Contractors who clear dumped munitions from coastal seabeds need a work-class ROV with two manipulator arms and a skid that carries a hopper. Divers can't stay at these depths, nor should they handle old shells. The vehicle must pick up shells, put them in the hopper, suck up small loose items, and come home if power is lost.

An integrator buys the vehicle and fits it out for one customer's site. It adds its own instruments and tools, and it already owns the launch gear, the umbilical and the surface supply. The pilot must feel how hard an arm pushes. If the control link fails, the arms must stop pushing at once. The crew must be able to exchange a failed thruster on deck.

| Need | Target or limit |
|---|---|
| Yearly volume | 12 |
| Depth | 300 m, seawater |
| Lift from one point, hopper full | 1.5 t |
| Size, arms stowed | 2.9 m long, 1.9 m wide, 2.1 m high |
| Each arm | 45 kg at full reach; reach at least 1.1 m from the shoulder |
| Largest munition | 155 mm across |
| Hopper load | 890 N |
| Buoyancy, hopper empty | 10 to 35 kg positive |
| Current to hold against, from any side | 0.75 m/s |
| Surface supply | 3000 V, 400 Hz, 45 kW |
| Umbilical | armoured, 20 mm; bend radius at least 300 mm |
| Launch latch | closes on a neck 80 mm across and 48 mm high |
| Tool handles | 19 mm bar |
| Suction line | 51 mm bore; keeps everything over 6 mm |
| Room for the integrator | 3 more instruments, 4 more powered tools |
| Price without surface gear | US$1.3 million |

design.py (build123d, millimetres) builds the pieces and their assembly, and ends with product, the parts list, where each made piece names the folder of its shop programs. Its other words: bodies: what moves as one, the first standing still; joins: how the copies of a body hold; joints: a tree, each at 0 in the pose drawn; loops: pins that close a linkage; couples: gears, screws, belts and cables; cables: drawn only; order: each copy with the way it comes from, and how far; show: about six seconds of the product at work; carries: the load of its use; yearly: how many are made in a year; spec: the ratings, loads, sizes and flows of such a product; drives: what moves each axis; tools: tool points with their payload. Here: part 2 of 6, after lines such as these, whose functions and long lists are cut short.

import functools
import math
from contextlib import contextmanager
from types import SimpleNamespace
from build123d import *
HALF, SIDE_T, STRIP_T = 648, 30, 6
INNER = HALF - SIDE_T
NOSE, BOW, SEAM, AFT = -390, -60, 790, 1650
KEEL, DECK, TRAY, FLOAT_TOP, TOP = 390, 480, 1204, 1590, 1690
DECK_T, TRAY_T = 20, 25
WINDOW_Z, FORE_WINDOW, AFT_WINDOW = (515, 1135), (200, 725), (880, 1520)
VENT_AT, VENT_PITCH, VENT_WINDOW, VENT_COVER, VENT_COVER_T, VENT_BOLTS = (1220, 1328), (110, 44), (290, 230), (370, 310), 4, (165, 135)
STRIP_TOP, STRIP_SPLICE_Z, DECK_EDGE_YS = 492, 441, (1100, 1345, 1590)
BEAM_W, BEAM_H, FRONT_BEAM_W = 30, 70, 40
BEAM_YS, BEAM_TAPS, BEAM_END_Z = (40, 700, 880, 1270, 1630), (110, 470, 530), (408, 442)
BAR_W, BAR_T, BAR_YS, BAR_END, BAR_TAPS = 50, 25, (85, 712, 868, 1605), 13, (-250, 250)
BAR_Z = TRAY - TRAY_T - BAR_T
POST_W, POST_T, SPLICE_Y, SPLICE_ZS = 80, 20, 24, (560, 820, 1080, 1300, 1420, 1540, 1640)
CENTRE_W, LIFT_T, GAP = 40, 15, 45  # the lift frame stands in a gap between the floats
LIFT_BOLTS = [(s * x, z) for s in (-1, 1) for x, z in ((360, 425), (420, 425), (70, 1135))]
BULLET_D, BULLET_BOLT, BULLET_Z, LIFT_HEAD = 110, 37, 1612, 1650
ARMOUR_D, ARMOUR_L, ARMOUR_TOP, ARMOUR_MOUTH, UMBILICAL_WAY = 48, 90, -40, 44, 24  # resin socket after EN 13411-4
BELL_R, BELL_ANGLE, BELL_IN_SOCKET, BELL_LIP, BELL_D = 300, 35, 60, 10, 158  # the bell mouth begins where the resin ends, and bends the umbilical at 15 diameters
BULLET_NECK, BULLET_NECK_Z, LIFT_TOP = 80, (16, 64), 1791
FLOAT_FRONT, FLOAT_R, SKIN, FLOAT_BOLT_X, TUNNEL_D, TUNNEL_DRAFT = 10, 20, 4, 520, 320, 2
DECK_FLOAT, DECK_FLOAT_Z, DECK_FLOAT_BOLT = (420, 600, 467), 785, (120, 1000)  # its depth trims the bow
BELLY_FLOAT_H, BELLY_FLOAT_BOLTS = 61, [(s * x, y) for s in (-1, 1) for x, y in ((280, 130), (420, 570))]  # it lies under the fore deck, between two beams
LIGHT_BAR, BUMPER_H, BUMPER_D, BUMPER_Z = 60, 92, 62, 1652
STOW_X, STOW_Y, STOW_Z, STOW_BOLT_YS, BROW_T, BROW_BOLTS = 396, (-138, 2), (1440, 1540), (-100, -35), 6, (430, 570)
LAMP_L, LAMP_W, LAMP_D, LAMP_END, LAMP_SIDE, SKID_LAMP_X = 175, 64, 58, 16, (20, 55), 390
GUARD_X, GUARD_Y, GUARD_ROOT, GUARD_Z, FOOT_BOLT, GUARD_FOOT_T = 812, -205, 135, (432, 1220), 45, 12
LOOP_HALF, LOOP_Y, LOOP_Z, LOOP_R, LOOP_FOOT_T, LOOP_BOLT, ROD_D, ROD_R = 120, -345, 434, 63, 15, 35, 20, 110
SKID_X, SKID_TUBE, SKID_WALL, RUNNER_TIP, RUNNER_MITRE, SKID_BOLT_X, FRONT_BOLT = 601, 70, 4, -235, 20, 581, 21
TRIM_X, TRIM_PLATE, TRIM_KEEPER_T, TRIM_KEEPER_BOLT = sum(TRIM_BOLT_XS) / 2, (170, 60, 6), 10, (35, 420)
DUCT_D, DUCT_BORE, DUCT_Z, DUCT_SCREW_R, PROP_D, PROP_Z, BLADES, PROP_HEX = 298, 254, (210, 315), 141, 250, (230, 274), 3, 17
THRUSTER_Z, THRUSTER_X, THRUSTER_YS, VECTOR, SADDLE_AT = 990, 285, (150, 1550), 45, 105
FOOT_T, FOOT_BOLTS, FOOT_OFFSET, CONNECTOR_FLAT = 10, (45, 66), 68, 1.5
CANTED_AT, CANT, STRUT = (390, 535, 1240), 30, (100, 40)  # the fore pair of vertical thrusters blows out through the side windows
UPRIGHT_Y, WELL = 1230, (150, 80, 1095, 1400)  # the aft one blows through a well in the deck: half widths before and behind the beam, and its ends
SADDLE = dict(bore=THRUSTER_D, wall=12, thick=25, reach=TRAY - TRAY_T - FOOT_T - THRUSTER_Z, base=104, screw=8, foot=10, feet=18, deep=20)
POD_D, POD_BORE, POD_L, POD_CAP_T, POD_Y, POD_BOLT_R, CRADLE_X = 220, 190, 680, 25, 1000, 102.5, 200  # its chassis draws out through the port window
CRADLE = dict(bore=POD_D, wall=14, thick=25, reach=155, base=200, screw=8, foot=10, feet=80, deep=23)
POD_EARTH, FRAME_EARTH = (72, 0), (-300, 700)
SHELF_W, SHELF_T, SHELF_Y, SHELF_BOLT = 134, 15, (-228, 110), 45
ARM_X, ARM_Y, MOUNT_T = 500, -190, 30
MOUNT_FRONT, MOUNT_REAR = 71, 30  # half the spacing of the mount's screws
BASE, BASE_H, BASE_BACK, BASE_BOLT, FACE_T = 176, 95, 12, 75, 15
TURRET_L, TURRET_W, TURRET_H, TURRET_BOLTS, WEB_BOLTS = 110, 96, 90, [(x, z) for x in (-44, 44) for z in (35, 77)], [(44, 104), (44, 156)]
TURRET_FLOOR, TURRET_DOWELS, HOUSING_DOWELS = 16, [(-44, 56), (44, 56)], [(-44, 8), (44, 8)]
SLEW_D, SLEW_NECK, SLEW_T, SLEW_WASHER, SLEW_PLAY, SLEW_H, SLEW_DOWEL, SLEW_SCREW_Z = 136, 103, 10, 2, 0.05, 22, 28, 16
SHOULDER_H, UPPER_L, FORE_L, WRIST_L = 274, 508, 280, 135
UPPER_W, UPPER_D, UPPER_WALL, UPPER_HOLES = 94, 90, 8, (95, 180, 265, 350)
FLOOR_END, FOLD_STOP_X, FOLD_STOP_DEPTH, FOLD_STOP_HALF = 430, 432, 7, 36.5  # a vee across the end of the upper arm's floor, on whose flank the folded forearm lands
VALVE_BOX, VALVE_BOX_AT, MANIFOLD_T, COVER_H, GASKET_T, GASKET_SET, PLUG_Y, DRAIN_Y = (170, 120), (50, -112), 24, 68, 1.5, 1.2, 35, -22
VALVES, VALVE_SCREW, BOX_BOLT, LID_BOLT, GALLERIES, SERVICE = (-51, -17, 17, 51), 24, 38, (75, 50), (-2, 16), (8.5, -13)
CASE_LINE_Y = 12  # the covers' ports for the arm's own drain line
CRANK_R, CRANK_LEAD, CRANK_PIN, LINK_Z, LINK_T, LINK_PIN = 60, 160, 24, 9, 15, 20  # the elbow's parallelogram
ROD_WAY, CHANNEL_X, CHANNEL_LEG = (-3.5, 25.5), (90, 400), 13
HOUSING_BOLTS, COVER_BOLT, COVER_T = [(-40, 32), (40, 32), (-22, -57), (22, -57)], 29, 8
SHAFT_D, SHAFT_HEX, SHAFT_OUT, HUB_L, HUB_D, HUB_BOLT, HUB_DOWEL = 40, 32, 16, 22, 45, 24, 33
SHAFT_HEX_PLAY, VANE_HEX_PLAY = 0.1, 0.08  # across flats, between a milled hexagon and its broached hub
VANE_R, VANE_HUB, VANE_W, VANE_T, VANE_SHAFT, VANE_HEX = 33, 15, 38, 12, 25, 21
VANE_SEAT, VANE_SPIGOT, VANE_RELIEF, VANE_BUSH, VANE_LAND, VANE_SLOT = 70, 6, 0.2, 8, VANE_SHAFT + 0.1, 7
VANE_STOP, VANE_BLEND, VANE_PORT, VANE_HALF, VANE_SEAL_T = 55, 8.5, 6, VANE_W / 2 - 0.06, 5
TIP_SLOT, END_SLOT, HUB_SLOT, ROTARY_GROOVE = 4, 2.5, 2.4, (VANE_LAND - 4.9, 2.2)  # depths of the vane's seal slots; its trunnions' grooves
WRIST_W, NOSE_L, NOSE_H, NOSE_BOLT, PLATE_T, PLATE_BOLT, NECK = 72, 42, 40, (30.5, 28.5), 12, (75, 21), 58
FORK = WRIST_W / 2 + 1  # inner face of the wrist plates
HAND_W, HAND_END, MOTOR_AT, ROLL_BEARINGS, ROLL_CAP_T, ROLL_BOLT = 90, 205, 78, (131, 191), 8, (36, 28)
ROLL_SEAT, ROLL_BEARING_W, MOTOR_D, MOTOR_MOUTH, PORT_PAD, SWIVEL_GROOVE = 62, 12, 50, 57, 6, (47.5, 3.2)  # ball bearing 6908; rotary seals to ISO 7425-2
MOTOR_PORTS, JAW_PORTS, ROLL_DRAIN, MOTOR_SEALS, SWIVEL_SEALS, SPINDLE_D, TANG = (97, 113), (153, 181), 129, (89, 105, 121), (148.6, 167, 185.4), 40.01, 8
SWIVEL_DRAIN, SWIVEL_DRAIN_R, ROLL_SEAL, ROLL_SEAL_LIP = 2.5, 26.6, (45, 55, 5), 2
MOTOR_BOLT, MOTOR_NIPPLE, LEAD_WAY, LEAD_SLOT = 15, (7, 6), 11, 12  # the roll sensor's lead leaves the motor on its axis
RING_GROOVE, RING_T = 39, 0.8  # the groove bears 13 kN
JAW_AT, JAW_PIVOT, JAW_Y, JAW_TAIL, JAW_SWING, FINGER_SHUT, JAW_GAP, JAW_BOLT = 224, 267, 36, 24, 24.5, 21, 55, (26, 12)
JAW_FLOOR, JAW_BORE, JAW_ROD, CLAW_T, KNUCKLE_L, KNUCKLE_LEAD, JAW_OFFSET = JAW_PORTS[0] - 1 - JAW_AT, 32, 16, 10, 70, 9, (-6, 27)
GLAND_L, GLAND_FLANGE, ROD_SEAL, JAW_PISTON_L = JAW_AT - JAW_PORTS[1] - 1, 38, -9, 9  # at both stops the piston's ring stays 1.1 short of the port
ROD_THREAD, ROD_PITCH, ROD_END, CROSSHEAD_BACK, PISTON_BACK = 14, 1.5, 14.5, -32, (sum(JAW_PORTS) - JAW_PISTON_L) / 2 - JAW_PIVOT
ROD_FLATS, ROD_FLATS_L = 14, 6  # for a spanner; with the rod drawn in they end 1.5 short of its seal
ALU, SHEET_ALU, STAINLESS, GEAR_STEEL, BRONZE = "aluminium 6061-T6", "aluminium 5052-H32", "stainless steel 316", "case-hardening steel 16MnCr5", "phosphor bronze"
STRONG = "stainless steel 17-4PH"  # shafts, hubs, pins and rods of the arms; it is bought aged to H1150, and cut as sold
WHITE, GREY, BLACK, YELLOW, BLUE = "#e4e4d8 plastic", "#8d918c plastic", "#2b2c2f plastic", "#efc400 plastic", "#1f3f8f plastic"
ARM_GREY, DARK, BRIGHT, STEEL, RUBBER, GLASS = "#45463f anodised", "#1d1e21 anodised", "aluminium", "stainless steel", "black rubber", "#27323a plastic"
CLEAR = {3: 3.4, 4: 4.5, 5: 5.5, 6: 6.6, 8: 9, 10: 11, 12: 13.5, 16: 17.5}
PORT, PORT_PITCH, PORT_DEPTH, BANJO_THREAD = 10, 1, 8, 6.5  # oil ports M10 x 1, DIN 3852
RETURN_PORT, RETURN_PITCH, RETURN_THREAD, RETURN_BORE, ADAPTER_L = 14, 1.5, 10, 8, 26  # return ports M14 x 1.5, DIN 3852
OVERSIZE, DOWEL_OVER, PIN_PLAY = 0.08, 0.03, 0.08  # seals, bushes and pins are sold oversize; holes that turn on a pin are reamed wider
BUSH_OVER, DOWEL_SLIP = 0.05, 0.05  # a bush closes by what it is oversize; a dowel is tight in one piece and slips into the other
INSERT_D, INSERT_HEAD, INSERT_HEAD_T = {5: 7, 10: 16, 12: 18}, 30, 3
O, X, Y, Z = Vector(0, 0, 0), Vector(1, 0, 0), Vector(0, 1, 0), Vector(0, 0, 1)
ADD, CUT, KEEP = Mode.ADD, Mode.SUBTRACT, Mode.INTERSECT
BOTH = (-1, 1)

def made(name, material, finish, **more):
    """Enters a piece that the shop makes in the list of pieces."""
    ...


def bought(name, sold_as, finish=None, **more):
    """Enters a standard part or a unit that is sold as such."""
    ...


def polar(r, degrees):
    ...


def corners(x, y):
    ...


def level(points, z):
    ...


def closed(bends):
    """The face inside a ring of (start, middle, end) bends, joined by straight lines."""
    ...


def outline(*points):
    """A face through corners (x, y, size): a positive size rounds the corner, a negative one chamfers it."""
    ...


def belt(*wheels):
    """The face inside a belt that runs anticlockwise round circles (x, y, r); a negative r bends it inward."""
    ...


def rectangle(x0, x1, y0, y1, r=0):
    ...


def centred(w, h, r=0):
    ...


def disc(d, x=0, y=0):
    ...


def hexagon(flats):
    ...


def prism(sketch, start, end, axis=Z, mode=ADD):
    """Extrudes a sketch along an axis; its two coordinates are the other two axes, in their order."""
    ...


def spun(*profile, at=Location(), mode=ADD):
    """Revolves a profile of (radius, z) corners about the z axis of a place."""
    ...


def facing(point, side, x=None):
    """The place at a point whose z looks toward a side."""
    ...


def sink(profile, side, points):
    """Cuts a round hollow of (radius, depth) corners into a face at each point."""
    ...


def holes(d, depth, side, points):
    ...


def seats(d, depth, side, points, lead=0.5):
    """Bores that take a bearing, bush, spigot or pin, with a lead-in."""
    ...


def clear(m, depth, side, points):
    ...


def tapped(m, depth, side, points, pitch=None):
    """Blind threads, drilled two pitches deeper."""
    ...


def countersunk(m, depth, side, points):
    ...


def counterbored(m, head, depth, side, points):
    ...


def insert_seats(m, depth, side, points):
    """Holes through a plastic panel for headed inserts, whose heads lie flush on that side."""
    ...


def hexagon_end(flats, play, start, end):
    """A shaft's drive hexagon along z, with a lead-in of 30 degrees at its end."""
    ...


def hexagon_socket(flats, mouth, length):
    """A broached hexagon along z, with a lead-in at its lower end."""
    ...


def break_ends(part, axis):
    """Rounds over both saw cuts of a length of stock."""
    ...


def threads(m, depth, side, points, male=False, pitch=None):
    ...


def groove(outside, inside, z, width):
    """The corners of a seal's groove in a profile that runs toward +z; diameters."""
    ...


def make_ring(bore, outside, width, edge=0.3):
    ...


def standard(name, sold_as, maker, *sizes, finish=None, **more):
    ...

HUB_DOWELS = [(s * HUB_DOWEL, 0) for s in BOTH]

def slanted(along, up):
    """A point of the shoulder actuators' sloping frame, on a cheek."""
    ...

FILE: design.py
def cheek(out):
    """A cheek of the turret; its outer face looks toward out * z."""
    inner, outer = (0, out * FACE_T)
    with BuildPart() as part:
        prism(outline((-55, SLEW_H, 4), (55, SLEW_H, 4), (55, 215, 60), (72, 310, 30), (20, 358, 30), (-70, 300, 30), (-66, 150, 60), (-55, 90, 60)), min(inner, outer), max(inner, outer))
        holes(SHAFT_D + 4, FACE_T, Z * out, [(0, SHOULDER_H, outer)])
        countersunk(10, FACE_T, Z * -out, level([slanted(x, -y) for x, y in HOUSING_BOLTS], inner))
        countersunk(10, FACE_T, Z * out, level(TURRET_BOLTS + WEB_BOLTS, outer))
        holes(10 + DOWEL_SLIP, FACE_T, Z * out, level(TURRET_DOWELS + [slanted(x, -y) for x, y in HOUSING_DOWELS], outer))  # they line up both pinions, and take their torque
        holes(8, FACE_T, Z * out, level([slanted(VALVE_BOX_AT[0], VALVE_BOX_AT[1] + s * BOX_BOLT) for s in BOTH], outer))
    return part.part


@made("Right cheek", ALU, DARK)
def make_right_cheek():
    return cheek(1)


@made("Left cheek", ALU, DARK)
def make_left_cheek():
    return cheek(-1)


SERVICE_PORTS = [x + s * SERVICE[0] for x in VALVES for s in BOTH]
VALVE_SCREWS = [(x, s * VALVE_SCREW) for x in VALVES for s in BOTH]
VALVE_ROOM = centred(VALVE_BOX[0] - 24, VALVE_BOX[1] - 24, 20)


@made("Manifold", ALU, DARK)
def make_manifold():
    """Pressure and return run through it lengthwise, under four valves; each valve has two ports in the lower side. Neither gallery opens into the cover."""
    (l, w), middle = VALVE_BOX, MANIFOLD_T / 2
    with BuildPart() as part:
        prism(centred(l, w, 8), 0, MANIFOLD_T)
        tapped(6, 14, Z, level(corners(*LID_BOLT), MANIFOLD_T))
        clear(8, MANIFOLD_T, -Z, [(0, s * BOX_BOLT, 0) for s in BOTH])
        tapped(4, 9, Z, level(VALVE_SCREWS, MANIFOLD_T))
        holes(4, middle, Z, level([(x, SERVICE[1]) for x in SERVICE_PORTS] + [(x, y) for x in VALVES for y in GALLERIES], MANIFOLD_T))
        holes(5, w / 2 + SERVICE[1] + 3, -Y, [(x, -w / 2, middle) for x in SERVICE_PORTS])
        tapped(PORT, 9, -Y, [(x, -w / 2, middle) for x in SERVICE_PORTS], PORT_PITCH)
        for s in BOTH:
            holes(8, l / 2, X * s, [(s * l / 2, y, middle) for y in GALLERIES])
            tapped(PORT, 9, X * s, [(s * l / 2, GALLERIES[0], middle)], PORT_PITCH)
            tapped(RETURN_PORT, RETURN_THREAD + 2.5, X * s, [(s * l / 2, GALLERIES[1], middle)], RETURN_PITCH)
    return part.part


@made("Valve gasket", "rubber NBR", RUBBER)
def make_valve_gasket():
    with BuildPart() as part:
        prism(centred(*VALVE_BOX, 8) - VALVE_ROOM, 0, GASKET_T)
        clear(6, GASKET_T, -Z, level(corners(*LID_BOLT), 0))
    return part.part


@made("Valve cover", ALU, DARK)
def make_valve_cover():
    """The valves under it stand in oil, which the drain line keeps 0.5 bar over the sea: 0.7 kN on its four screws."""
    with BuildPart() as part:
        prism(centred(*VALVE_BOX, 8), 0, COVER_H)
        prism(VALVE_ROOM, 0, COVER_H - 8, mode=CUT)
        clear(6, COVER_H, Z, level(corners(*LID_BOLT), COVER_H))
        for s in BOTH:
            holes(16, 24, X * s, [(s * VALVE_BOX[0] / 2, PLUG_Y, COVER_H / 2)])
            holes(PORT, 13, X * s, [(s * VALVE_BOX[0] / 2, y, COVER_H / 2) for y in (DRAIN_Y, CASE_LINE_Y)])
    return part.part


@bought("Servo valve", "four-way pressure-control servo valve with port seals, 207 bar, 6 L/min, coil 24 V 1 kOhm", "#8a8f96 paint", grams=190)
def make_servo_valve():
    with BuildPart() as part:
        prism(centred(32, 58, 8), 0, 20)
        spun((0, 20), (15, 20), (15, 42, 3), (0, 42))
        clear(4, 20, -Z, [(0, s * VALVE_SCREW, 0) for s in BOTH])
    return part.part


@bought("Supply valve", "three-way solenoid valve with port seals, 207 bar, 20 L/min, coil 24 V 68 Ohm", DARK, grams=260)
def make_supply_valve():
    """Energised, it lets the pressure hose into the gallery; at rest it opens the gallery to the return, and the arm goes limp.
    The arms have no holding valves, so that every joint yields to the work and its force can be felt."""
    with BuildPart() as part:
        prism(centred(32, 58, 8), 0, 20)
        spun((0, 20), (15, 20), (15, 52, 2), (0, 52))
        clear(4, 20, -Z, [(0, s * VALVE_SCREW, 0) for s in BOTH])
    return part.part


# ================================================================ arms: links (x along the link, z along its pivot)
LEVER, CRANK_PIN_END = polar(CRANK_R, CRANK_LEAD), UPPER_W / 2 - LINK_Z + 0.3
CHANNEL_BOLTS = [(x, z) for x in range(CHANNEL_X[0] + 19, CHANNEL_X[1], 68) for z in (ROD_WAY[0] - 7, ROD_WAY[1] + 7)]


@made("Upper arm", ALU, ARM_GREY)
def make_upper_arm():
    w, d, t = UPPER_W / 2, UPPER_D / 2, UPPER_WALL
    with BuildPart() as part:
        prism(belt((0, 0, d), (425, -d + 20, 20), (UPPER_L, 0, 30), (425, d - 20, 20)), -w, w)
        prism(centred(2 * (d - t), 2 * (w - t)), -d, UPPER_L + d, X, CUT)
        prism([rectangle(-d - 20, 82, t - w, w - t, 9), rectangle(430, UPPER_L + d, t - w, w - t, 9), rectangle(0, UPPER_L, *ROD_WAY)], 0, d, Y, CUT)  # way of crank and rod
        prism(rectangle(FLOOR_END, UPPER_L + d, t - w, w - t, 7), -d, 0, Y, CUT)  # the forearm folds in here
        vee = FOLD_STOP_DEPTH  # it stops the forearm before the rod meets its channel
        prism(outline((FOLD_STOP_X - vee, -d), (FOLD_STOP_X + vee, -d), (FOLD_STOP_X, vee - d)), -FOLD_STOP_HALF, FOLD_STOP_HALF, mode=CUT)
        for s in BOTH:
            spun((0, 0), (vee, 0), (0, vee), at=facing((FOLD_STOP_X, -d, s * FOLD_STOP_HALF), Y), mode=CUT)
        holes(46, 2 * w, Z, [(x, 0, w) for x in UPPER_HOLES])
        holes(32, 2 * w, Z, [(432, 0, w)])
        holes(52, t, -Y, [(x, -d, 0) for x in UPPER_HOLES])
        countersunk(6, t, Y, [(x, d, z) for x, z in CHANNEL_BOLTS])
        seats(HUB_D + 5, t, Z, [(0, 0, w)])
        seats(HUB_D, t, -Z, [(0, 0, -w)])
        countersunk(8, t, -Z, level(corners(HUB_BOLT, HUB_BOLT), -w))
        holes(12 + DOWEL_SLIP, t, -Z, level(HUB_DOWELS, -w))
        for s in BOTH:
            seats(20, t, Z * s, [(UPPER_L, 0, s * w)])
    return part.part


@made("Rod channel", ALU, ARM_GREY)
def make_rod_channel():  # closes the upper arm's section under the rod's slot, so that it bears twist
    top = UPPER_D / 2 - UPPER_WALL
    with BuildPart() as part:
        prism(rectangle(12, top, ROD_WAY[0] - CHANNEL_LEG, ROD_WAY[1] + CHANNEL_LEG), *CHANNEL_X, X)
        prism(rectangle(15, top, *ROD_WAY), *CHANNEL_X, X, CUT)
        tapped(6, 14, Y, [(x, top, z) for x, z in CHANNEL_BOLTS])
    return part.part


@made("Elbow crank", STRONG, STEEL)
def make_elbow_crank():  # its pin is bent with 180 MPa at stall
    with BuildPart() as part:
        prism(disc(HUB_D - 0.02), 0, UPPER_WALL + 0.3)
        prism(belt((-6, 8, 20), (-6, -8, 20), (12, -8, 20), (CRANK_R, 0, 17), (12, 8, 20)), UPPER_WALL + 0.3, HUB_L)
        prism(disc(CRANK_PIN, CRANK_R), HUB_L, CRANK_PIN_END)
        hexagon_socket(SHAFT_HEX, 0, HUB_L)
        tapped(8, 14, Z, [(CRANK_R, 0, CRANK_PIN_END)])
        holes(8, 13, -Y, [(0, -28, 15)])
    return part.part


@made("Elbow rod", STRONG, STEEL)
def make_elbow_rod():
    """It carries 13 kN with the payload and 29 kN at stall, and buckles at 51 kN."""
    with BuildPart() as part:
        prism(belt((0, 0, 20), (40, -42, -30), (UPPER_L - 40, -42, -30), (UPPER_L, 0, 18), (UPPER_L - 40, 42, -30), (40, 42, -30)), 0, LINK_T)
        holes(CRANK_PIN + 3, LINK_T, -Z, [O])
        holes(LINK_PIN + 3, LINK_T, -Z, [(UPPER_L, 0, 0)])
    return part.part


@made("Elbow pin", STRONG, STEEL)
def make_elbow_pin():
    half = UPPER_W / 2 - 0.1
    with BuildPart() as part:
        spun((0, -half), (9.98, -half, -0.8), (9.98, half, -0.8), (0, half))
        for s in BOTH:
            tapped(8, 18, Z * s, [(0, 0, s * half)])
    return part.part


@bought("Elbow bush", "flanged composite bush 20 x 26 x 13", "#c9b98a plastic", material="acetal (POM)")
def make_elbow_bush():
    bore, r = 10.02 + BUSH_OVER / 2, 13 + BUSH_OVER / 2
    with BuildPart() as part:
        spun((bore, -10), (r, -10, -0.5), (r, 0), (17, 0), (17, 2.7), (bore, 2.7, -0.5))
    return part.part


@made("Pivot cap", STAINLESS, STEEL)
def make_pivot_cap():
    with BuildPart() as part:
        spun((4.5, 0), (21, 0), (21, 6, 3), (13, 13, 3), (7, 13), (7, 5), (4.5, 5))
    return part.part


VANE_ROOT = Vector(math.sqrt((VANE_HUB - 0.03 + VANE_BLEND) ** 2 - (VANE_T / 2 + VANE_BLEND) ** 2), VANE_T / 2 + VANE_BLEND)  # middle of the blend between hub and vane


def flip(p):
    return Vector(p.X, -p.Y)


def vane_room():
    """A sector whose end walls stop the vane by its flanks. The oil enters by a pocket behind each, which the seal never reaches."""
    r, behind = 5.2, 1.5
    pocket = Vector(math.sqrt((VANE_R - r) ** 2 - (VANE_T / 2 + behind) ** 2), VANE_T / 2 + behind)
    wall = [(VANE_ROOT.normalized() * VANE_HUB,) * 3, (Vector(VANE_ROOT.X, VANE_T / 2),) * 3,
            (Vector(pocket.X - math.sqrt(r * r - behind * behind), VANE_T / 2), pocket + Y * r, pocket * (VANE_R / (VANE_R - r)))]
    wall = [tuple(p.rotate(Axis.Z, VANE_STOP) for p in bend) for bend in wall]
    return closed([tuple(map(flip, bend)) for bend in wall] + [(flip(wall[-1][2]), X * VANE_R, wall[-1][2])] + [bend[::-1] for bend in wall[::-1]])


def vane_chamber(x):
    """The chamber of a vane actuator, open toward +z, with its trunnion seats, cover seat and ports."""
    half, floor, face = WRIST_W / 2, VANE_W / 2, VANE_W / 2 + VANE_SPIGOT
    prism(rectangle(x - NOSE_L - 0.5, x + 2 * NOSE_L, -2 * NOSE_H, 2 * NOSE_H), face, half, mode=CUT)
    seats(VANE_SEAT, VANE_SPIGOT, Z, [(x, 0, face)])
    prism([Pos(x, 0) * vane_room(), disc(2 * VANE_HUB, x)], -floor, floor, mode=CUT)
    holes(28, VANE_BUSH, Z, [(x, 0, -floor)])  # the oil presses the bush against the seal's land
    sink([(22, 0), (22, 5), (VANE_LAND / 2, 5), (VANE_LAND / 2, half - floor)], -Z, [(x, 0, -half)])  # angle sensor
    prism(rectangle(x - 3.5, x + 3.5, -2 * NOSE_H, 0), -half, 4 - half, mode=CUT)  # the sensor's lead
    tapped(10, 22, Z, [(x + a, b, face) for a, b in corners(*NOSE_BOLT)])
    for s in BOTH:
        tapped(PORT, PORT_DEPTH, Y * s, [(x + VANE_PORT, s * NOSE_H, 0)], PORT_PITCH)
        holes(5, 14, Y * s, [(x + VANE_PORT, s * NOSE_H, 0)])


@made("Forearm", ALU, ARM_GREY)
def make_forearm():
    half, r = WRIST_W / 2, 9
    with BuildPart() as part:
        prism(belt((0, 0, 27), (225, r - NOSE_H, r), (FORE_L + NOSE_L - r, r - NOSE_H, r), (FORE_L + NOSE_L - r, NOSE_H - r, r), (225, NOSE_H - r, r), (*LEVER, 17)), -half, half)
        prism(rectangle(34, 224, 7 - half, half - 7, 11), -NOSE_H, 30, Y, CUT)
        prism(rectangle(-100, 14, LINK_Z - 0.5, LINK_Z + LINK_T + 0.5, 7), -NOSE_H, NOSE_H, Y, CUT)  # the rod's fork
        for x, d in ((58, 30), (112, 38), (182, 50)):
            holes(d, 11, Y, [(x, NOSE_H, 0)])
        for x, d in ((85, 30), (165, 44)):
            holes(d, WRIST_W, Z, [(x, 0, half)])
        holes(21, WRIST_W, Z, [(0, 0, half)])
        for s in BOTH:
            seats(26, 11, Z * s, [(0, 0, s * half)])
        seats(LINK_PIN, WRIST_W, Z, [(*LEVER, half)])
        vane_chamber(FORE_L)
    return part.part


@made("Wrist block", ALU, ARM_GREY)
def make_wrist_block():
    """It lies between the pitch plates, with the yaw axis along z."""
    back, half = NECK - WRIST_L, WRIST_W / 2
    with BuildPart() as part:
        prism(outline((back, -FORK, 3), (-47, -FORK, 12), (-40, -NOSE_H, 6), (NOSE_L, -NOSE_H, 9), (NOSE_L, NOSE_H, 9), (-40, NOSE_H, 6), (-47, FORK, 12), (back, FORK, 3)), -half, half)
        for s in BOTH:
            tapped(8, 16, Y * s, [(PLATE_BOLT[0] - WRIST_L, s * FORK, t * PLATE_BOLT[1]) for t in BOTH])
        vane_chamber(0)
    return part.part


@made("Vane cover", STRONG, "blackened steel")
def make_vane_cover():
    """The oil lifts it with up to 70 kN. It seats on its spigot's end alone, which closes the chamber and sets the vane's end play; the plate stands clear."""
    t, d, under = (WRIST_W - VANE_W) / 2, VANE_SEAT - 0.08, VANE_SPIGOT + VANE_RELIEF
    with BuildPart() as part:
        prism(centred(2 * NOSE_L, 2 * NOSE_H, 9), under, t)
        spun((0, 0), (d / 2, 0, -0.3), *groove(d, VANE_SEAT - 3, 2.8, 2.7), (d / 2, under), (0, under))
        sink([(14, 0), (14, VANE_BUSH), (VANE_LAND / 2, VANE_BUSH), (VANE_LAND / 2, t)], -Z, [O])
        countersunk(10, t - under, Z, level(corners(*NOSE_BOLT), t))
    return part.part


VANE_RING = VANE_W / 2 + VANE_BUSH + 2


@made("Vane shaft", STRONG, STEEL)
def make_vane_shaft():
    hub, tip, end, d, slot = VANE_HUB - 0.03, VANE_R - 0.04, FORK + PLATE_T - 0.5, VANE_SHAFT - 0.01, VANE_SLOT / 2
    touch, corner = VANE_ROOT * (hub / (hub + VANE_BLEND)), Vector(math.sqrt(tip ** 2 - VANE_T ** 2 / 4), VANE_T / 2)
    flank = Vector(VANE_ROOT.X, VANE_T / 2), VANE_ROOT - (VANE_ROOT.normalized() + Y).normalized() * VANE_BLEND, touch
    with BuildPart() as part:
        prism(closed([(flip(corner), X * tip, corner), flank, (touch, X * -hub, flip(touch)), tuple(flip(p) for p in flank[::-1])]), -VANE_HALF, VANE_HALF)
        spun((0, -FORK), (d / 2, -FORK, -0.5), *[p for s in BOTH for p in groove(d, ROTARY_GROOVE[0], s * VANE_RING, ROTARY_GROOVE[1])], (d / 2, FORK, -0.5), (0, FORK))
        prism([rectangle(VANE_R - TIP_SLOT, VANE_R, -slot, slot), rectangle(-VANE_HUB, HUB_SLOT - VANE_HUB, -slot, slot)], -VANE_HALF, VANE_HALF, mode=CUT)
        for s in BOTH:
            prism(belt((VANE_SHAFT / 2 + 0.5 + slot, 0, slot), (VANE_R, 0, slot)), *sorted((s * VANE_HALF, s * (VANE_HALF - END_SLOT))), mode=CUT)
            hexagon_end(VANE_HEX, VANE_HEX_PLAY, s * FORK, s * end)
            tapped(8, 18, Z * s, [(0, 0, s * end)])
    return part.part


@made("Vane seal", "rubber NBR", RUBBER)
def make_vane_seal():  # 90 Shore, in one piece round the vane's tip and both its ends
    hub, floor, tip, inner, outer = VANE_HUB - 0.9, VANE_R - TIP_SLOT, VANE_R + 0.5, VANE_HALF - END_SLOT, VANE_W / 2 + 0.3
    with BuildPart() as part:
        prism(outline((hub, -outer), (tip, -outer), (tip, outer), (hub, outer), (hub, inner), (floor, inner), (floor, -inner), (hub, -inner)), 0, VANE_SEAL_T)
    return part.part


@made("Hub seal", "rubber NBR", RUBBER)
def make_hub_seal():  # 90 Shore; it parts the two chambers behind the vane's hub
    with BuildPart() as part:
        prism(centred(VANE_W, 4.4), 0, 3)
    return part.part


standard("Trunnion seal", "rotary seal for 300 bar, PTFE ring on an NBR energiser, 25 x 20.1 x 2.2", make_ring, ROTARY_GROOVE[0], VANE_LAND + 0.7, 1.6, finish=RUBBER, material="rubber NBR")
RING_SENSOR = "contactless through-shaft Hall angle sensor 5 V, ratiometric, both rings potted, 25 x 44 x 5"  # the sea floods the gap between them
standard("Angle sensor", RING_SENSOR, make_ring, 32, 44 + OVERSIZE, 4.8, finish=BLACK, grams=12)
standard("Angle sensor rotor", RING_SENSOR, make_ring, VANE_SHAFT - OVERSIZE, 31.6, 4.8, finish=BLACK, grams=4)


@made("Wrist plate", ALU, ARM_GREY)
def make_wrist_plate():
    with BuildPart() as part:
        prism(belt((0, 0, 27), (81, -29, 6), (81, 29, 6)), 0, PLATE_T)
        prism(hexagon(VANE_HEX), 0, PLATE_T, mode=CUT)
        countersunk(8, PLATE_T, Z, [(PLATE_BOLT[0], s * PLATE_BOLT[1], PLATE_T) for s in BOTH])
    return part.part


# ================================================================ arms: hand (x along it, from the yaw axis; turned pieces along their z)
ROLL_MOTOR = "cartridge piston motor 10 cm3, 29 Nm at 207 bar, with an endless shaft potentiometer that reads 350 degrees, on a moulded lead with a keyed plug 9 across"  # a rotating group in a slim case without bearings, built to order
ARM_CAMERA_BOLTS, ROLL_LEAD, ROLL_PORTS = [(x, 0) for x in (106, 124)], NECK + 3, (*MOTOR_PORTS, *JAW_PORTS, ROLL_DRAIN)
JAW_BLEED = (JAW_PORTS[0], 15, FORK)


@made("Roll housing", ALU, ARM_GREY)
def make_roll_housing():
    with BuildPart() as part:
        prism(outline((NECK, -36, 4), (95, -HAND_W / 2, 20), (HAND_END, -HAND_W / 2), (HAND_END, HAND_W / 2), (95, HAND_W / 2, 20), (NECK, 36, 4)), -FORK, FORK)
        prism(rectangle(MOTOR_PORTS[0] - 9, HAND_END - 8, -16, 16, 4), -FORK - PORT_PAD, -FORK)
        seats(ROLL_SEAT, HAND_END - ROLL_BEARINGS[0], X, [(HAND_END, 0, 0)])
        r, mouth = MOTOR_D / 2, MOTOR_MOUTH / 2
        sink([(mouth, 0), (r, (mouth - r) / math.tan(math.radians(30))), (r, ROLL_BEARINGS[0] - MOTOR_AT)], X, [(ROLL_BEARINGS[0], 0, 0)])  # the cone leads the motor's O-rings in
        counterbored(5, 10, MOTOR_AT - NECK, -X, [(NECK, 0, s * MOTOR_BOLT) for s in BOTH])
        tapped(5, 12, X, [(HAND_END, y, z) for y, z in corners(*ROLL_BOLT)])
        for s in BOTH:
            tapped(8, 16, Z * s, [(PLATE_BOLT[0], t * PLATE_BOLT[1], s * FORK) for t in BOTH])
        tapped(PORT, PORT_DEPTH, -Z, [(x, 0, -FORK - PORT_PAD) for x in ROLL_PORTS], PORT_PITCH)
        holes(3, 14, -Z, [(x, 0, -FORK) for x in ROLL_PORTS])  # their mouths in the bore are rounded with a ball hone
        holes(LEAD_WAY, MOTOR_AT - NECK, -X, [(NECK, 0, 0)])  # the sensor's plug goes through ahead of the motor
        prism(belt(*[(y, 0, LEAD_SLOT / 2) for y in (0, -HAND_W)]), NECK, NECK + LEAD_SLOT, X, CUT)  # its lead lies in here, clear of the wrist block
        tapped(5, 7.5, Z, level(ARM_CAMERA_BOLTS, FORK))
        tapped(5, 6, Z, [JAW_BLEED])
        holes(2, 12, Z, [JAW_BLEED])
    return part.part


@bought("Roll motor case", ROLL_MOTOR, DARK, grams=520, threads=threads(5, 12, -Z, [(s * MOTOR_BOLT, 0, 0) for s in BOTH]))
def make_roll_motor_case():
    with BuildPart() as part:
        spun((0, 0), (24.97, 0, -1), *[p for x in sorted(MOTOR_SEALS + MOTOR_PORTS) for p in groove(49.94, 47, x - MOTOR_AT, 2.7 if x in MOTOR_SEALS else 6)], (24.97, 48, -1), (6.05, 48), (6.05, 20), (0, 20))
        prism(disc(MOTOR_NIPPLE[0]), -MOTOR_NIPPLE[1], 0)
        holes(5, 12, -Z, [(s * MOTOR_BOLT, 0, 0) for s in BOTH])
    return part.part


@bought("Roll motor shaft", ROLL_MOTOR, STEEL, grams=34)
def make_roll_motor_shaft():
    with BuildPart() as part:
        spun((0, 20.2), (6, 20.2), (6, 59, -0.6), (0, 59))
        prism([rectangle(-7, 7, s * (TANG / 2 - 0.03), s * 7) for s in BOTH], 48.5, 59, mode=CUT)
    return part.part


@made("Swivel sleeve", BRONZE, "bronze")
def make_swivel_sleeve():  # feeds the jaw through the turning spindle, each feed between two seals
    """The walls behind the outer seals are 3.5 thick: 207 bar bends them with 70 MPa."""
    start, length = ROLL_BEARINGS[0] + ROLL_BEARING_W, ROLL_BEARINGS[1] - ROLL_BEARINGS[0] - ROLL_BEARING_W
    places, d, bore, rim = sorted(JAW_PORTS + SWIVEL_SEALS), ROLL_SEAT - 0.06, 40.1, ROLL_SEAT / 2 - 2.8
    inside = lambda x: groove(bore, SWIVEL_GROOVE[0], x - start, SWIVEL_GROOVE[1]) if x in SWIVEL_SEALS else groove(bore, 43, x - start, 2.4)
    with BuildPart() as part:
        spun((rim, 0), (d / 2, 0, -0.5), *[p for x in places for p in groove(d, ROLL_SEAT - 3, x - start, 2.7 if x in SWIVEL_SEALS else 2.4)], (d / 2, length, -0.5), (rim, length),
             (rim, length - 0.5), (bore / 2, length - 0.5), *[p for x in places[::-1] for p in inside(x)[::-1]], (bore / 2, 0.5), (rim, 0.5))
        holes(2, 13, X, [(ROLL_SEAT / 2, 0, x - start) for x in JAW_PORTS])
        holes(SWIVEL_DRAIN, length, -Z, [(0, s * SWIVEL_DRAIN_R, 0) for s in BOTH])  # they join the front bearing's room to the drain, past all three seals
    return part.part


standard("Swivel seal", "rotary seal for 300 bar, PTFE ring on an NBR energiser, 40 x 47.5 x 3.2", make_ring, 39, SWIVEL_GROOVE[0], 2.3, finish=RUBBER, material="rubber NBR")


@bought("Retaining ring", "single-turn spiral retaining ring for a 40 shaft, stainless flat wire 2.2 x 0.8, groove 39 x 0.9", STEEL, material=STAINLESS, flexible=True)
def make_retaining_ring():
    with BuildPart() as part:
        prism(disc(RING_GROOVE + 4.4) - disc(RING_GROOVE) - rectangle(0, 30, -2, 2), 0, RING_T)
    return part.part


@made("Roll spindle", STRONG, STEEL)
def make_roll_spindle():
    """Its bore is the jaw's cylinder; the motor's tang turns it by the slot in its end."""
    rear, shoulder, flange, r = MOTOR_AT + 49 - JAW_AT, ROLL_BEARINGS[1] + ROLL_BEARING_W - JAW_AT, -10, SPINDLE_D / 2
    with BuildPart() as part:
        spun((0, rear), (r, rear, -0.5), *groove(SPINDLE_D, RING_GROOVE, ROLL_BEARINGS[0] - 0.45 - JAW_AT, RING_T + 0.1), (r, shoulder), (22.5, shoulder, -0.3), (22.5, flange), (35, flange, -0.5), (35, 0, -0.5),
             (GLAND_FLANGE / 2, 0, -0.5), (GLAND_FLANGE / 2, -4), (JAW_BORE / 2, -4, -0.8), (JAW_BORE / 2, JAW_FLOOR), (0, JAW_FLOOR))
        prism(belt((-5, 0, TANG / 2), (5, 0, TANG / 2)), rear, rear + 11, mode=CUT)
        holes(2, 5, X, [(20.1, 0, x - JAW_AT) for x in JAW_PORTS])
        holes(6, 10, Z, [(z, y, 0) for y, z in corners(*JAW_BOLT)])
    return part.part


@made("Roll cap", ALU, ARM_GREY)
def make_roll_cap():
    with BuildPart() as part:
        prism(centred(2 * FORK, HAND_W, 4), 0, ROLL_CAP_T)
        prism(disc(ROLL_SEAT - 0.04), -2, 0)
        spun((32.5, 0), (35.2, 0), (35.2, 1.1), (32.5, 1.1), mode=CUT)  # O-ring
        holes(ROLL_SEAL[0] + 2, ROLL_CAP_T, Z, [(0, 0, ROLL_CAP_T)])
        seats(ROLL_SEAL[1], ROLL_CAP_T + 2 - ROLL_SEAL_LIP, -Z, [(0, 0, -2)])  # the seal goes in from the oil's side, against a lip
        counterbored(5, 5.2, ROLL_CAP_T, Z, [(z, y, ROLL_CAP_T) for y, z in corners(*ROLL_BOLT)])
    return part.part


ROD_SHOULDER, CROSSHEAD_WAY = CROSSHEAD_BACK - PISTON_BACK, 30


@made("Jaw piston", STRONG, STEEL, threads=threads(ROD_THREAD, ROD_END - 3, Z, [(0, 0, ROD_SHOULDER + ROD_END)], True, ROD_PITCH))
def make_jaw_piston():  # the full grip pulls its rounded neck with 115 MPa
    d, rod, neck, end = JAW_BORE - 0.06, JAW_ROD - 0.04, 5.9, ROD_SHOULDER + ROD_END
    with BuildPart() as part:
        spun((0, 0), (d / 2, 0, -1.5), *groove(d, JAW_BORE - 3, JAW_PISTON_L / 2, 2.7), (d / 2, JAW_PISTON_L, -1.5), (rod / 2, JAW_PISTON_L, 0.8), (rod / 2, ROD_SHOULDER - 1), (rod / 2 - 0.3, ROD_SHOULDER),
             (neck, ROD_SHOULDER, 0.8), (neck, ROD_SHOULDER + 3, 0.8), (ROD_THREAD / 2, ROD_SHOULDER + 3), (ROD_THREAD / 2, end, -1.1), (0, end))
        prism([rectangle(s * ROD_FLATS / 2, s * JAW_ROD, -JAW_ROD, JAW_ROD) for s in BOTH], ROD_SHOULDER - ROD_FLATS_L, ROD_SHOULDER, mode=CUT)
    return part.part


@made("Jaw gland", BRONZE, "bronze")
def make_jaw_gland():  # the rod's seal lies in a closed groove, backed by the gland's own bore with a gap of 0.02
    d, r, rim = JAW_BORE - 0.04, JAW_ROD / 2, GLAND_FLANGE / 2 - 0.1
    with BuildPart() as part:
        spun((r, -GLAND_L, -1), (d / 2, -GLAND_L, -0.5), *groove(d, JAW_BORE - 3, 8 - GLAND_L, 2.7), (d / 2, -4), (rim, -4), (rim, 0), (r, 0, -0.5), *groove(JAW_ROD, JAW_ROD + 6, ROD_SEAL, 5)[::-1])
    return part.part

@made("Crosshead", STRONG, STEEL, threads=threads(ROD_THREAD, ROD_END + 0.5, -X, [(CROSSHEAD_BACK, 0, 0)], pitch=ROD_PITCH))
def make_crosshead():
    with BuildPart() as part:
        prism(outline((CROSSHEAD_BACK, -10), (-18, -10, 5), (-11, -19, 2), (17, -19, 2), (17, 19, 2), (-11, 19, 2), (-18, 10, 5), (CROSSHEAD_BACK, 10)), -10, 10)
        for s in BOTH:  # the claws' tails pass on both sides
            prism(outline((-22, -20), (18, -20), (18, 20), (-22, 20), (-22, 10), (-12.5, 10, 2), (-12.5, -10, 2), (-22, -10)), *sorted((s * 6, s * 10)), mode=CUT)
        prism([belt((0, s * 11.8, 5.06), (0, s * 30, 5.06)) for s in BOTH], -6, 6, mode=CUT)
        tapped(ROD_THREAD, ROD_END + 0.5, -X, [(CROSSHEAD_BACK, 0, 0)], ROD_PITCH)
    return part.part


def jaw_body(shape, pivots):
    with BuildPart() as part:
        prism(shape, -FORK, FORK)
        prism(rectangle(12, 100, -100, 100), -JAW_GAP / 2, JAW_GAP / 2, mode=CUT)
        holes(CROSSHEAD_WAY, 12, -X, [O])
        counterbored(6, 6.5, 12, X, [(12, y, z) for y, z in corners(*JAW_BOLT)])
        seats(12, 2 * FORK, Z, [(JAW_PIVOT - JAW_AT + x, s * (JAW_Y + y), FORK) for x, y in pivots for s in BOTH])
    return part.part


@made("Claw body", ALU, ARM_GREY)
def make_claw_body():
    return jaw_body(outline((0, -47, 3), (59, -53, 12), (59, 53, 12), (0, 47, 3)), [(0, 0)])


@made("Finger body", ALU, ARM_GREY)
def make_finger_body():
    return jaw_body(outline((0, -48, 3), (30, -80, 12), (52, -78, 10), (59, -36, 12), (59, 36, 12), (52, 78, 10), (30, 80, 12), (0, 48, 3)), [(0, 0), JAW_OFFSET])


CLAW_TAIL = polar(JAW_TAIL, -90 - JAW_SWING)


@made("Claw", STAINLESS, STEEL)
def make_claw():
    """One of four intermeshing tines, as it stands when shut."""
    with BuildPart() as part:
        prism(belt((0, 0, 16), (*CLAW_TAIL, 10), (74, -57, -60), (143, -42, 6), (76, -46, 72)), 0, CLAW_T)
        holes(18, CLAW_T, -Z, [O])
        holes(10, CLAW_T, -Z, [(*CLAW_TAIL, 0)])
    return part.part


@made("Claw hub", BRONZE, "bronze")
def make_claw_hub():
    with BuildPart() as part:
        spun((6 + PIN_PLAY / 2, -27.3, -0.5), (9.025, -27.3, -0.5), (9.025, -17), (11, -17), (11, 6.5), (9.025, 6.5), (9.025, 27.3, -0.5), (6 + PIN_PLAY / 2, 27.3, -0.5))
    return part.part


KNUCKLE_TAIL = polar(JAW_TAIL, -90 - KNUCKLE_LEAD)


@made("Knuckle", STAINLESS, "blackened steel")
def make_knuckle():
    with BuildPart() as part:
        prism(belt((0, 0, 12), (*KNUCKLE_TAIL, 10), (19, -21, -10), (KNUCKLE_L, 0, 11)), 0, CLAW_T)
        holes(12 + PIN_PLAY, CLAW_T, -Z, [O])
        holes(10, CLAW_T, -Z, [(*KNUCKLE_TAIL, 0), (KNUCKLE_L, 0, 0)])
    return part.part


@made("Finger link", STAINLESS, "blackened steel")
def make_finger_link():
    with BuildPart() as part:
        prism(belt((0, 0, 12), (KNUCKLE_L, 0, 11)), 0, CLAW_T)
        holes(12 + PIN_PLAY, CLAW_T, -Z, [O])
        holes(10, CLAW_T, -Z, [(KNUCKLE_L, 0, 0)])
    return part.part


@made("Finger", STAINLESS, STEEL)
def make_finger():
    face = -(JAW_Y + polar(KNUCKLE_L, KNUCKLE_LEAD - FINGER_SHUT)[1]) + 0.1
    with BuildPart() as part:
        prism(outline((-11, -11, 8), (14, face, 6), (88, face, 2), (88, face + 13, 4), (22, 16, 20), (6, 38, 8), (-19, 38, 10)), -16.8, 16.8)
        prism(outline((-30, -16.8), (25, -16.8), (90, -11), (90, 11), (25, 16.8), (-30, 16.8)), -40, 50, Y, KEEP)
        holes(19, 40, Z, [(50, face - 3, 20)])  # grips a 19 mm T-handle
        holes(10 + PIN_PLAY, 40, Z, [(0, 0, 20), (*JAW_OFFSET, 20)])
    return part.part


@bought("Arm camera", "wrist camera with lamp 24 V 10 W, on a saddle foot", STEEL, grams=450)
def make_arm_camera():
    with BuildPart() as part:
        prism(rectangle(100, 145, -36, 36, 4), 0, 6)
        for s in BOTH:
            spun((0, 92), (7, 92), (9, 104), (15, 108), (15, 165), (17, 165), (17, 192, -1), (13, 192), (13, 189), (0, 189), at=Pos(0, s * 23, 19) * Rot(0, 90, 0))
        clear(5, 6, -Z, level(ARM_CAMERA_BOLTS, 0))
    return part.part


# ================================================================ frame (panels lie in their own y, z of the vehicle)
def tube_along(points, radius, d, wall=None):
    """Sweeps a tube or rod through corners that are bent to one radius."""
    section = disc(d) - disc(d - 2 * wall) if wall else disc(d)
    sweep(Plane(Vector(points[0]), z_dir=Vector(points[1]) - Vector(points[0])) * section, bent_line(points, radius))


def bent_line(points, radius):
    points, edges = [Vector(p) for p in points], []
    start = points[0]
    for before, p, after in zip(points, points[1:], points[2:]):
        a, b = (before - p).normalized(), (after - p).normalized()
        half = math.radians(a.get_angle(b)) / 2
        reach = radius / math.tan(half)
        edges += [Edge.make_line(start, p + a * reach), Edge.make_three_point_arc(p + a * reach, p + (a + b).normalized() * (radius / math.sin(half) - radius), p + b * reach)]
        start = p + b * reach
    return Wire(edges + [Edge.make_line(start, points[-1])])


LIGHT_BAR_Y, LIGHT_BAR_Z = NOSE + LIGHT_BAR / 2, TOP - LIGHT_BAR / 2
BEAM_SCREWS = [(y, z) for y in BEAM_YS for z in BEAM_END_Z]
BAR_SCREWS = [(y + s * BAR_END, BAR_Z + BAR_T / 2) for y in BAR_YS for s in BOTH]
SPLICE_SCREWS = [(SEAM + s * SPLICE_Y, z) for s in BOTH for z in SPLICE_ZS]
LIGHT_BAR_SCREWS = [(LIGHT_BAR_Y + s * 15, LIGHT_BAR_Z) for s in BOTH]
STOW_SCREWS = [(y, sum(STOW_Z) / 2) for y in STOW_BOLT_YS]
GUARD_SCREWS = [(GUARD_ROOT + s * FOOT_BOLT, z) for z in GUARD_Z for s in BOTH]
STRIP_SCREWS = BEAM_SCREWS + [(SEAM + s * SPLICE_Y, STRIP_SPLICE_Z) for s in BOTH]
PANEL_SCREWS = STRIP_SCREWS + BAR_SCREWS + SPLICE_SCREWS + LIGHT_BAR_SCREWS + STOW_SCREWS
VENT_SCREWS = [(VENT_AT[0] + y, VENT_AT[1] + z) for y, z in corners(*VENT_BOLTS)]
DECK_EDGE_SCREWS = [(y, DECK - DECK_T / 2) for y in DECK_EDGE_YS]


@made("Fore side frame", "PP", WHITE)
def make_fore_side_frame():
    with BuildPart() as part:
        prism(outline((BOW, KEEL), (SEAM - 0.5, KEEL), (SEAM - 0.5, TOP), (NOSE, TOP), (NOSE, 1600, 10), (-330, 1590, 40), (-205, 1510, 50), (-185, 1345, 50), (45, 1255, 70), (45, 570, 120), (BOW, 490, 12)), 0, SIDE_T)
        prism(rectangle(*FORE_WINDOW, *WINDOW_Z, 75), 0, SIDE_T, mode=CUT)
        clear(10, SIDE_T, Z, level([p for p in PANEL_SCREWS if p[0] < SEAM], SIDE_T))
        holes(INSERT_D[10], SIDE_T, Z, level(GUARD_SCREWS, SIDE_T))
    return part.part


@made("Aft side frame", "PP", WHITE)
def make_aft_side_frame():
    with BuildPart() as part:
        prism(outline((SEAM + 0.5, KEEL), (AFT, KEEL, 10), (AFT, 1570, 60), (1420, TOP, 80), (SEAM + 0.5, TOP)), 0, SIDE_T)
        prism(rectangle(*AFT_WINDOW, *WINDOW_Z, 75), 0, SIDE_T, mode=CUT)
        prism(Pos(*VENT_AT) * centred(*VENT_WINDOW, 30), 0, SIDE_T, mode=CUT)
        clear(10, SIDE_T, Z, level([p for p in PANEL_SCREWS if p[0] > SEAM], SIDE_T))
        clear(5, SIDE_T, Z, level(DECK_EDGE_SCREWS, SIDE_T))
        holes(INSERT_D[5], SIDE_T, Z, level(VENT_SCREWS, SIDE_T))
    return part.part


@made("Vent cover", "PP", WHITE)
def make_vent_cover():
    slots = [(i * VENT_PITCH[0], j * VENT_PITCH[1]) for i in range(-1, 2) for j in range(-2, 3)]
    with BuildPart() as part:
        prism(centred(*VENT_COVER, 20), 0, VENT_COVER_T)
        prism([belt((y - 17, z, 8.5), (y + 17, z, 8.5)) for y, z in slots], 0, VENT_COVER_T, mode=CUT)
        clear(5, VENT_COVER_T, Z, level(corners(*VENT_BOLTS), VENT_COVER_T))
    return part.part


@made("Side strip", SHEET_ALU, BRIGHT)
def make_side_strip():
    with BuildPart() as part:
        prism(outline((BOW, KEEL, 3), (SEAM - 0.5, KEEL), (SEAM - 0.5, STRIP_TOP), (BOW + 15, STRIP_TOP, 10), (BOW, 478, 5)), 0, STRIP_T)
        clear(10, STRIP_T, Z, level([p for p in STRIP_SCREWS if p[0] < SEAM] + GUARD_SCREWS[:2], STRIP_T))
    return part.part


@made("Aft side strip", SHEET_ALU, BRIGHT)
def make_aft_side_strip():
    with BuildPart() as part:
        prism(outline((SEAM + 0.5, KEEL), (AFT - 10, KEEL, 3), (AFT - 2, 458, 3), (1040, 458, 10), (1000, STRIP_TOP, 10), (SEAM + 0.5, STRIP_TOP)), 0, STRIP_T)
        clear(10, STRIP_T, Z, level([p for p in STRIP_SCREWS if p[0] > SEAM], STRIP_T))
    return part.part


CENTRE_ZS = (KEEL, TRAY - TRAY_T - BEAM_H)


@made("Frame post", ALU, BRIGHT)
def make_frame_post():  # splices the side frames
    with BuildPart() as part:
        prism(rectangle(-POST_W / 2, POST_W / 2, KEEL, TOP - 10), 0, POST_T)
        break_ends(part, Axis.Y)
        holes(10, POST_T, Z, [(y - SEAM, z, POST_T) for y, z in SPLICE_SCREWS + STRIP_SCREWS[-2:]])
        countersunk(10, POST_T, Z, [(0, z - KEEL + low, POST_T) for low in CENTRE_ZS for z in BEAM_END_Z])
    return part.part


@made("Cross beam", ALU, BRIGHT)
def make_cross_beam():
    with BuildPart() as part:
        prism(centred(2 * INNER, BEAM_W), 0, BEAM_H)
        for s in BOTH:
            tapped(10, 22, X * s, [(s * INNER, 0, z - KEEL) for z in BEAM_END_Z])
            tapped(10, 24, Z, [(s * x, 0, BEAM_H) for x in BEAM_TAPS])
            countersunk(10, BEAM_H, Z, [(s * SKID_BOLT_X, 0, BEAM_H)])
            tapped(10, 18, Y, [(s * TRIM_X + t * TRIM_KEEPER_BOLT[0], BEAM_W / 2, TRIM_KEEPER_BOLT[1] - KEEL) for t in BOTH])  # the stern beam carries the trim lead's keepers
    return part.part


PUMP_BRACKET_BOLTS = [(BOW - FRONT_BEAM_W / 2, z) for z in (412, 458)]
FRONT_SCREWS, SKID_SCREWS = (SKID_X, SKID_X + FRONT_BOLT), [(s * SKID_BOLT_X, y) for s in BOTH for y in BEAM_YS]  # they hold the skid, and all are open from above


@made("Front beam", ALU, "#a9b0bd anodised")
def make_front_beam():
    h, front = DECK - KEEL, -FRONT_BEAM_W / 2
    with BuildPart() as part:
        prism(centred(2 * HALF, FRONT_BEAM_W), 0, h)
        break_ends(part, Axis.X)
        holes(12, FRONT_BEAM_W, -Y, [(x, front, 58) for x in range(-280, 281, 70)])  # for tooling
        tapped(10, 20, X, [(HALF, 0, z - KEEL) for _, z in PUMP_BRACKET_BOLTS])
        for s in BOTH:
            tapped(12, 29, Z, [(s * ARM_X + t * MOUNT_FRONT, 0, h) for t in BOTH])
            tapped(12, 24, -Y, [(s * ARM_X + t * LOOP_BOLT, front, LOOP_Z - KEEL) for t in BOTH])
            clear(10, h, Z, [(s * x, 0, h) for x in FRONT_SCREWS])
            countersunk(8, h, Z, [(s * (SKID_LAMP_X + x), 0, h) for x in LAMP_SIDE])
    return part.part


@made("Centre beam", ALU, BRIGHT)
def make_centre_beam():
    end = INNER - POST_T
    with BuildPart() as part:
        prism(centred(2 * end, CENTRE_W), 0, BEAM_H)
        clear(12, CENTRE_W, -Y, [(x, -CENTRE_W / 2, z - CENTRE_ZS[z > DECK]) for x, z in LIFT_BOLTS])
        for s in BOTH:
            tapped(10, 23, X * s, [(s * end, 0, z - KEEL) for z in BEAM_END_Z])
    return part.part


@made("Upper bar", ALU, BRIGHT, threads=threads(12, BAR_T, Z, [(s * FLOAT_BOLT_X, 0, BAR_T) for s in BOTH]))
def make_upper_bar():
    with BuildPart() as part:
        prism(centred(2 * INNER, BAR_W), 0, BAR_T)
        holes(8, BAR_T, Z, [(x, 0, BAR_T) for x in BAR_TAPS])
        for s in BOTH:
            tapped(10, 23, X * s, [(s * INNER, t * BAR_END, BAR_T / 2) for t in BOTH])
            holes(12, BAR_T, Z, [(s * FLOAT_BOLT_X, 0, BAR_T)])
            holes(10, BAR_T, Z, [(s * SHELF_BOLT, 0, BAR_T)])
    return part.part


@made("Lift plate", ALU, "#7f837e anodised", threads=threads(12, LIFT_T, Z, [(s * DECK_FLOAT_BOLT[0], DECK_FLOAT_BOLT[1], LIFT_T) for s in BOTH]))
def make_lift_plate():
    half = [(0, 960, 60), (320, KEEL + 5, 10), (460, KEEL + 5, 10), (460, 500, 40), (130, 1110, 120), (72, LIFT_HEAD, 20)]
    with BuildPart() as part:
        prism(outline(*half, *[(-x, z, r) for x, z, r in half[:0:-1]]), 0, LIFT_T)
        clear(12, LIFT_T, Z, level(LIFT_BOLTS, LIFT_T))
        clear(16, LIFT_T, Z, [(s * BULLET_BOLT, BULLET_Z, LIFT_T) for s in BOTH])
        holes(12, LIFT_T, Z, [(s * DECK_FLOAT_BOLT[0], DECK_FLOAT_BOLT[1], LIFT_T) for s in BOTH])
        holes(8, LIFT_T, Z, [(*FRAME_EARTH, LIFT_T)])  # earth stud
        prism(belt(*[(0, LIFT_HEAD + z, 14) for z in (ARMOUR_TOP - ARMOUR_L, 0)]), 0, LIFT_T, mode=CUT)  # room for the armour's socket
    return part.part


def bell_mouth(start):
    """Cuts the flare that rises from the umbilical's way at a height."""
    centre, top = Vector(UMBILICAL_WAY / 2 + BELL_R, start), start + LIFT_TOP - LIFT_HEAD - ARMOUR_TOP
    flare = tuple(centre + Vector(*polar(BELL_R, 180 - BELL_ANGLE * f)) for f in (0, 0.5, 1))
    middle = centre + Vector(*polar(BELL_R - BELL_LIP, 180 - BELL_ANGLE))
    lip = tuple(middle + Vector(*polar(BELL_LIP, 90 + (90 - BELL_ANGLE) * f)) for f in (1, 0.5, 0))
    lip = tuple(p + Vector(math.tan(math.radians(BELL_ANGLE)), 1) * (top - lip[2].Y) for p in lip)
    revolve(Plane.XZ * closed([(Vector(0, start),) * 3, flare, lip, (Vector(0, top),) * 3]), Axis.Z, mode=CUT)


@made("Lift bullet", STAINLESS, STEEL)
def make_lift_bullet():
    """The recovery latch closes under its head, which is the umbilical's bell mouth; the armour's socket pulls on the shoulder inside it.
    Floats on the umbilical keep it rising from the vehicle, within the mouth's angle."""
    r, top, neck, (low, high) = BULLET_D / 2, LIFT_TOP - LIFT_HEAD, BULLET_NECK / 2, BULLET_NECK_Z
    with BuildPart() as part:
        spun((ARMOUR_D / 2, -70), (r, -70, -1), (r, low, -1), (neck, low, 1), (neck, high, 1), (r, high, -1), (r, high + 8), (BELL_D / 2, top - 20), (BELL_D / 2, top, -0.5),
             (0, top), (0, ARMOUR_TOP + BELL_IN_SOCKET), (ARMOUR_D / 2, ARMOUR_TOP + BELL_IN_SOCKET))
        bell_mouth(ARMOUR_TOP)
        prism([rectangle(-r, r, s * CENTRE_W / 2, s * r * 2) for s in BOTH], -70, 0, mode=CUT)
        clear(16, CENTRE_W, Y, [(s * BULLET_BOLT, CENTRE_W / 2, BULLET_Z - LIFT_HEAD) for s in BOTH])
        sink([(CLEAR[8] / 2, 0), (CLEAR[8] / 2, 12), (4, 12), (4, r - 20)], X, [(r, 0, 8)])  # a set screw keeps the socket up while the umbilical is slack
    return part.part


@made("Armour socket", STAINLESS, STEEL)
def make_armour_socket():
    """The armour's wires are broomed out and potted in its cone, which wedges them tighter the harder they pull. Its nose is the bell mouth's throat."""
    r = ARMOUR_D / 2 - 0.1
    with BuildPart() as part:
        spun((ARMOUR_MOUTH / 2, -ARMOUR_L), (r, -ARMOUR_L, -0.5), (r, BELL_IN_SOCKET, -0.5), (0, BELL_IN_SOCKET), (0, 0), (UMBILICAL_WAY / 2, 0), (UMBILICAL_WAY / 2, -10))
        bell_mouth(0)
    return part.part


@bought("Umbilical potting", "epoxy socketing resin", "#d9cfa8 plastic", material="resin")
def make_umbilical_potting():
    with BuildPart() as part:
        spun((10.3, -ARMOUR_L), (ARMOUR_MOUTH / 2 - 0.03, -ARMOUR_L), (UMBILICAL_WAY / 2 - 0.03, -10), (UMBILICAL_WAY / 2 - 0.03, 0), (10.3, 0))
    return part.part


standard("Deck spacer", "spacer sleeve A4, 11 x 28 x 20", make_ring, CLEAR[10], 28, DECK_T, finish=STEEL, material=STAINLESS)  # arm mounts, transformer and power unit are drawn onto the beams through these
DECK_SCREWS = [(s * x, y) for s in BOTH for x, y in [(BEAM_TAPS[0], y) for y in BEAM_YS[:3]] + [(BEAM_TAPS[2], y) for y in BEAM_YS[1:3]]]
HEAVY_AT, HEAVY_FEET = (sum(BEAM_TAPS[::2]) / 2, sum(BEAM_YS[3:]) / 2), corners((BEAM_TAPS[2] - BEAM_TAPS[0]) / 2, (BEAM_YS[4] - BEAM_YS[3]) / 2)
BOX_AT, BOX_FEET, COMPENSATOR_FEET, COMPENSATOR_H = (420, 490), corners(95, 165), [(-100, 0), (100, 0)], 330
COMPENSATORS = {"thrusters": (0, 990), "high voltage": (-120, 1480), "return": (120, 1480)}  # they hang under the aft tray
COMPENSATOR_SCREWS = [(x + a, y + b) for x, y in COMPENSATORS.values() for a, b in COMPENSATOR_FEET]
MOUNT_SPACERS = [(s * ARM_X + t * MOUNT_REAR, BEAM_YS[0]) for s in BOTH for t in BOTH]
HOSE_HOLE, RAM_HOLE, SENSOR_BOX_Y, SENSOR_BOX_TAPS = (415, 190), (100, 930), 280, corners(100, 50)
CRADLE_SCREWS = [(s * CRADLE_X, POD_Y + t * CRADLE["feet"]) for s in BOTH for t in BOTH]


def either_side(at, points):
    return [(s * at[0] + x, at[1] + y) for s in BOTH for x, y in points]


@made("Fore deck", "PP", GREY)
def make_fore_deck():
    with BuildPart() as part:
        prism(rectangle(1 - INNER, INNER - 1, BOW, SEAM - GAP, 5), -DECK_T, 0)
        prism([disc(90, s * HOSE_HOLE[0], HOSE_HOLE[1]) for s in BOTH], -DECK_T, 0, mode=CUT)  # drains and hose ways
        countersunk(10, DECK_T, Z, level([p for p in DECK_SCREWS if p[1] < SEAM], 0))
        holes(29, DECK_T, Z, level(MOUNT_SPACERS, 0))
        holes(25, DECK_T, Z, level([p for p in SKID_SCREWS if p[1] < SEAM], 0))
        insert_seats(10, DECK_T, -Z, level(either_side(BOX_AT, BOX_FEET), -DECK_T))
        insert_seats(10, DECK_T, Z, level(BELLY_FLOAT_BOLTS, 0))
    return part.part


@made("Aft deck", "PP", GREY)
def make_aft_deck():
    (wide, narrow, front, back), step = WELL, BEAM_YS[3] - 25
    well = [(wide, front, 30), (wide, step, 15), (narrow, step, 10), (narrow, back, 30)]
    with BuildPart() as part:
        prism(rectangle(1 - INNER, INNER - 1, SEAM + GAP, AFT, 5), -DECK_T, 0)
        prism([disc(90, s * 330, 1180) for s in BOTH] + [disc(56, *RAM_HOLE)], -DECK_T, 0, mode=CUT)
        prism(outline(*well, *[(-x, y, r) for x, y, r in well[::-1]]), -DECK_T, 0, mode=CUT)
        countersunk(10, DECK_T, Z, level([p for p in DECK_SCREWS if p[1] > SEAM], 0))
        clear(10, DECK_T, Z, level(CRADLE_SCREWS, 0))
        holes(29, DECK_T, Z, level(either_side(HEAVY_AT, HEAVY_FEET), 0))
        holes(25, DECK_T, Z, level([p for p in SKID_SCREWS if p[1] > SEAM], 0))
        for s in BOTH:
            holes(INSERT_D[5], 14, X * s, [(s * (INNER - 1), y, -DECK_T / 2) for y in DECK_EDGE_YS])
    return part.part


def thruster_place(s, aft):
    way = Vector(*polar(1, VECTOR))
    way = Vector(s * way.X, -way.Y if aft else way.Y)
    return facing((s * THRUSTER_X, THRUSTER_YS[aft], THRUSTER_Z), way, way.cross(Z))


def canted_place(s):
    return Pos(s * CANTED_AT[0], *CANTED_AT[1:]) * Rot(0, -s * CANT, 0) * Rot(0, 0, -90 * s) * Pos(0, 0, -sum(DUCT_Z) / 2)


FOOT_Z = TRAY - TRAY_T - FOOT_T
UPRIGHT_PLACE = Pos(0, UPRIGHT_Y, FOOT_Z - SADDLE["thick"] / 2 - SADDLE_AT) * Rot(0, 0, -90)
STRUT_PLACE, STRUT_UP = Pos(0, -SADDLE["reach"] - STRUT[1] / 2, SADDLE_AT), Vector(0, *polar(1, 90 - CANT))
STRUT_L = (FOOT_Z - (canted_place(1) * STRUT_PLACE).position.Z) / STRUT_UP.Z
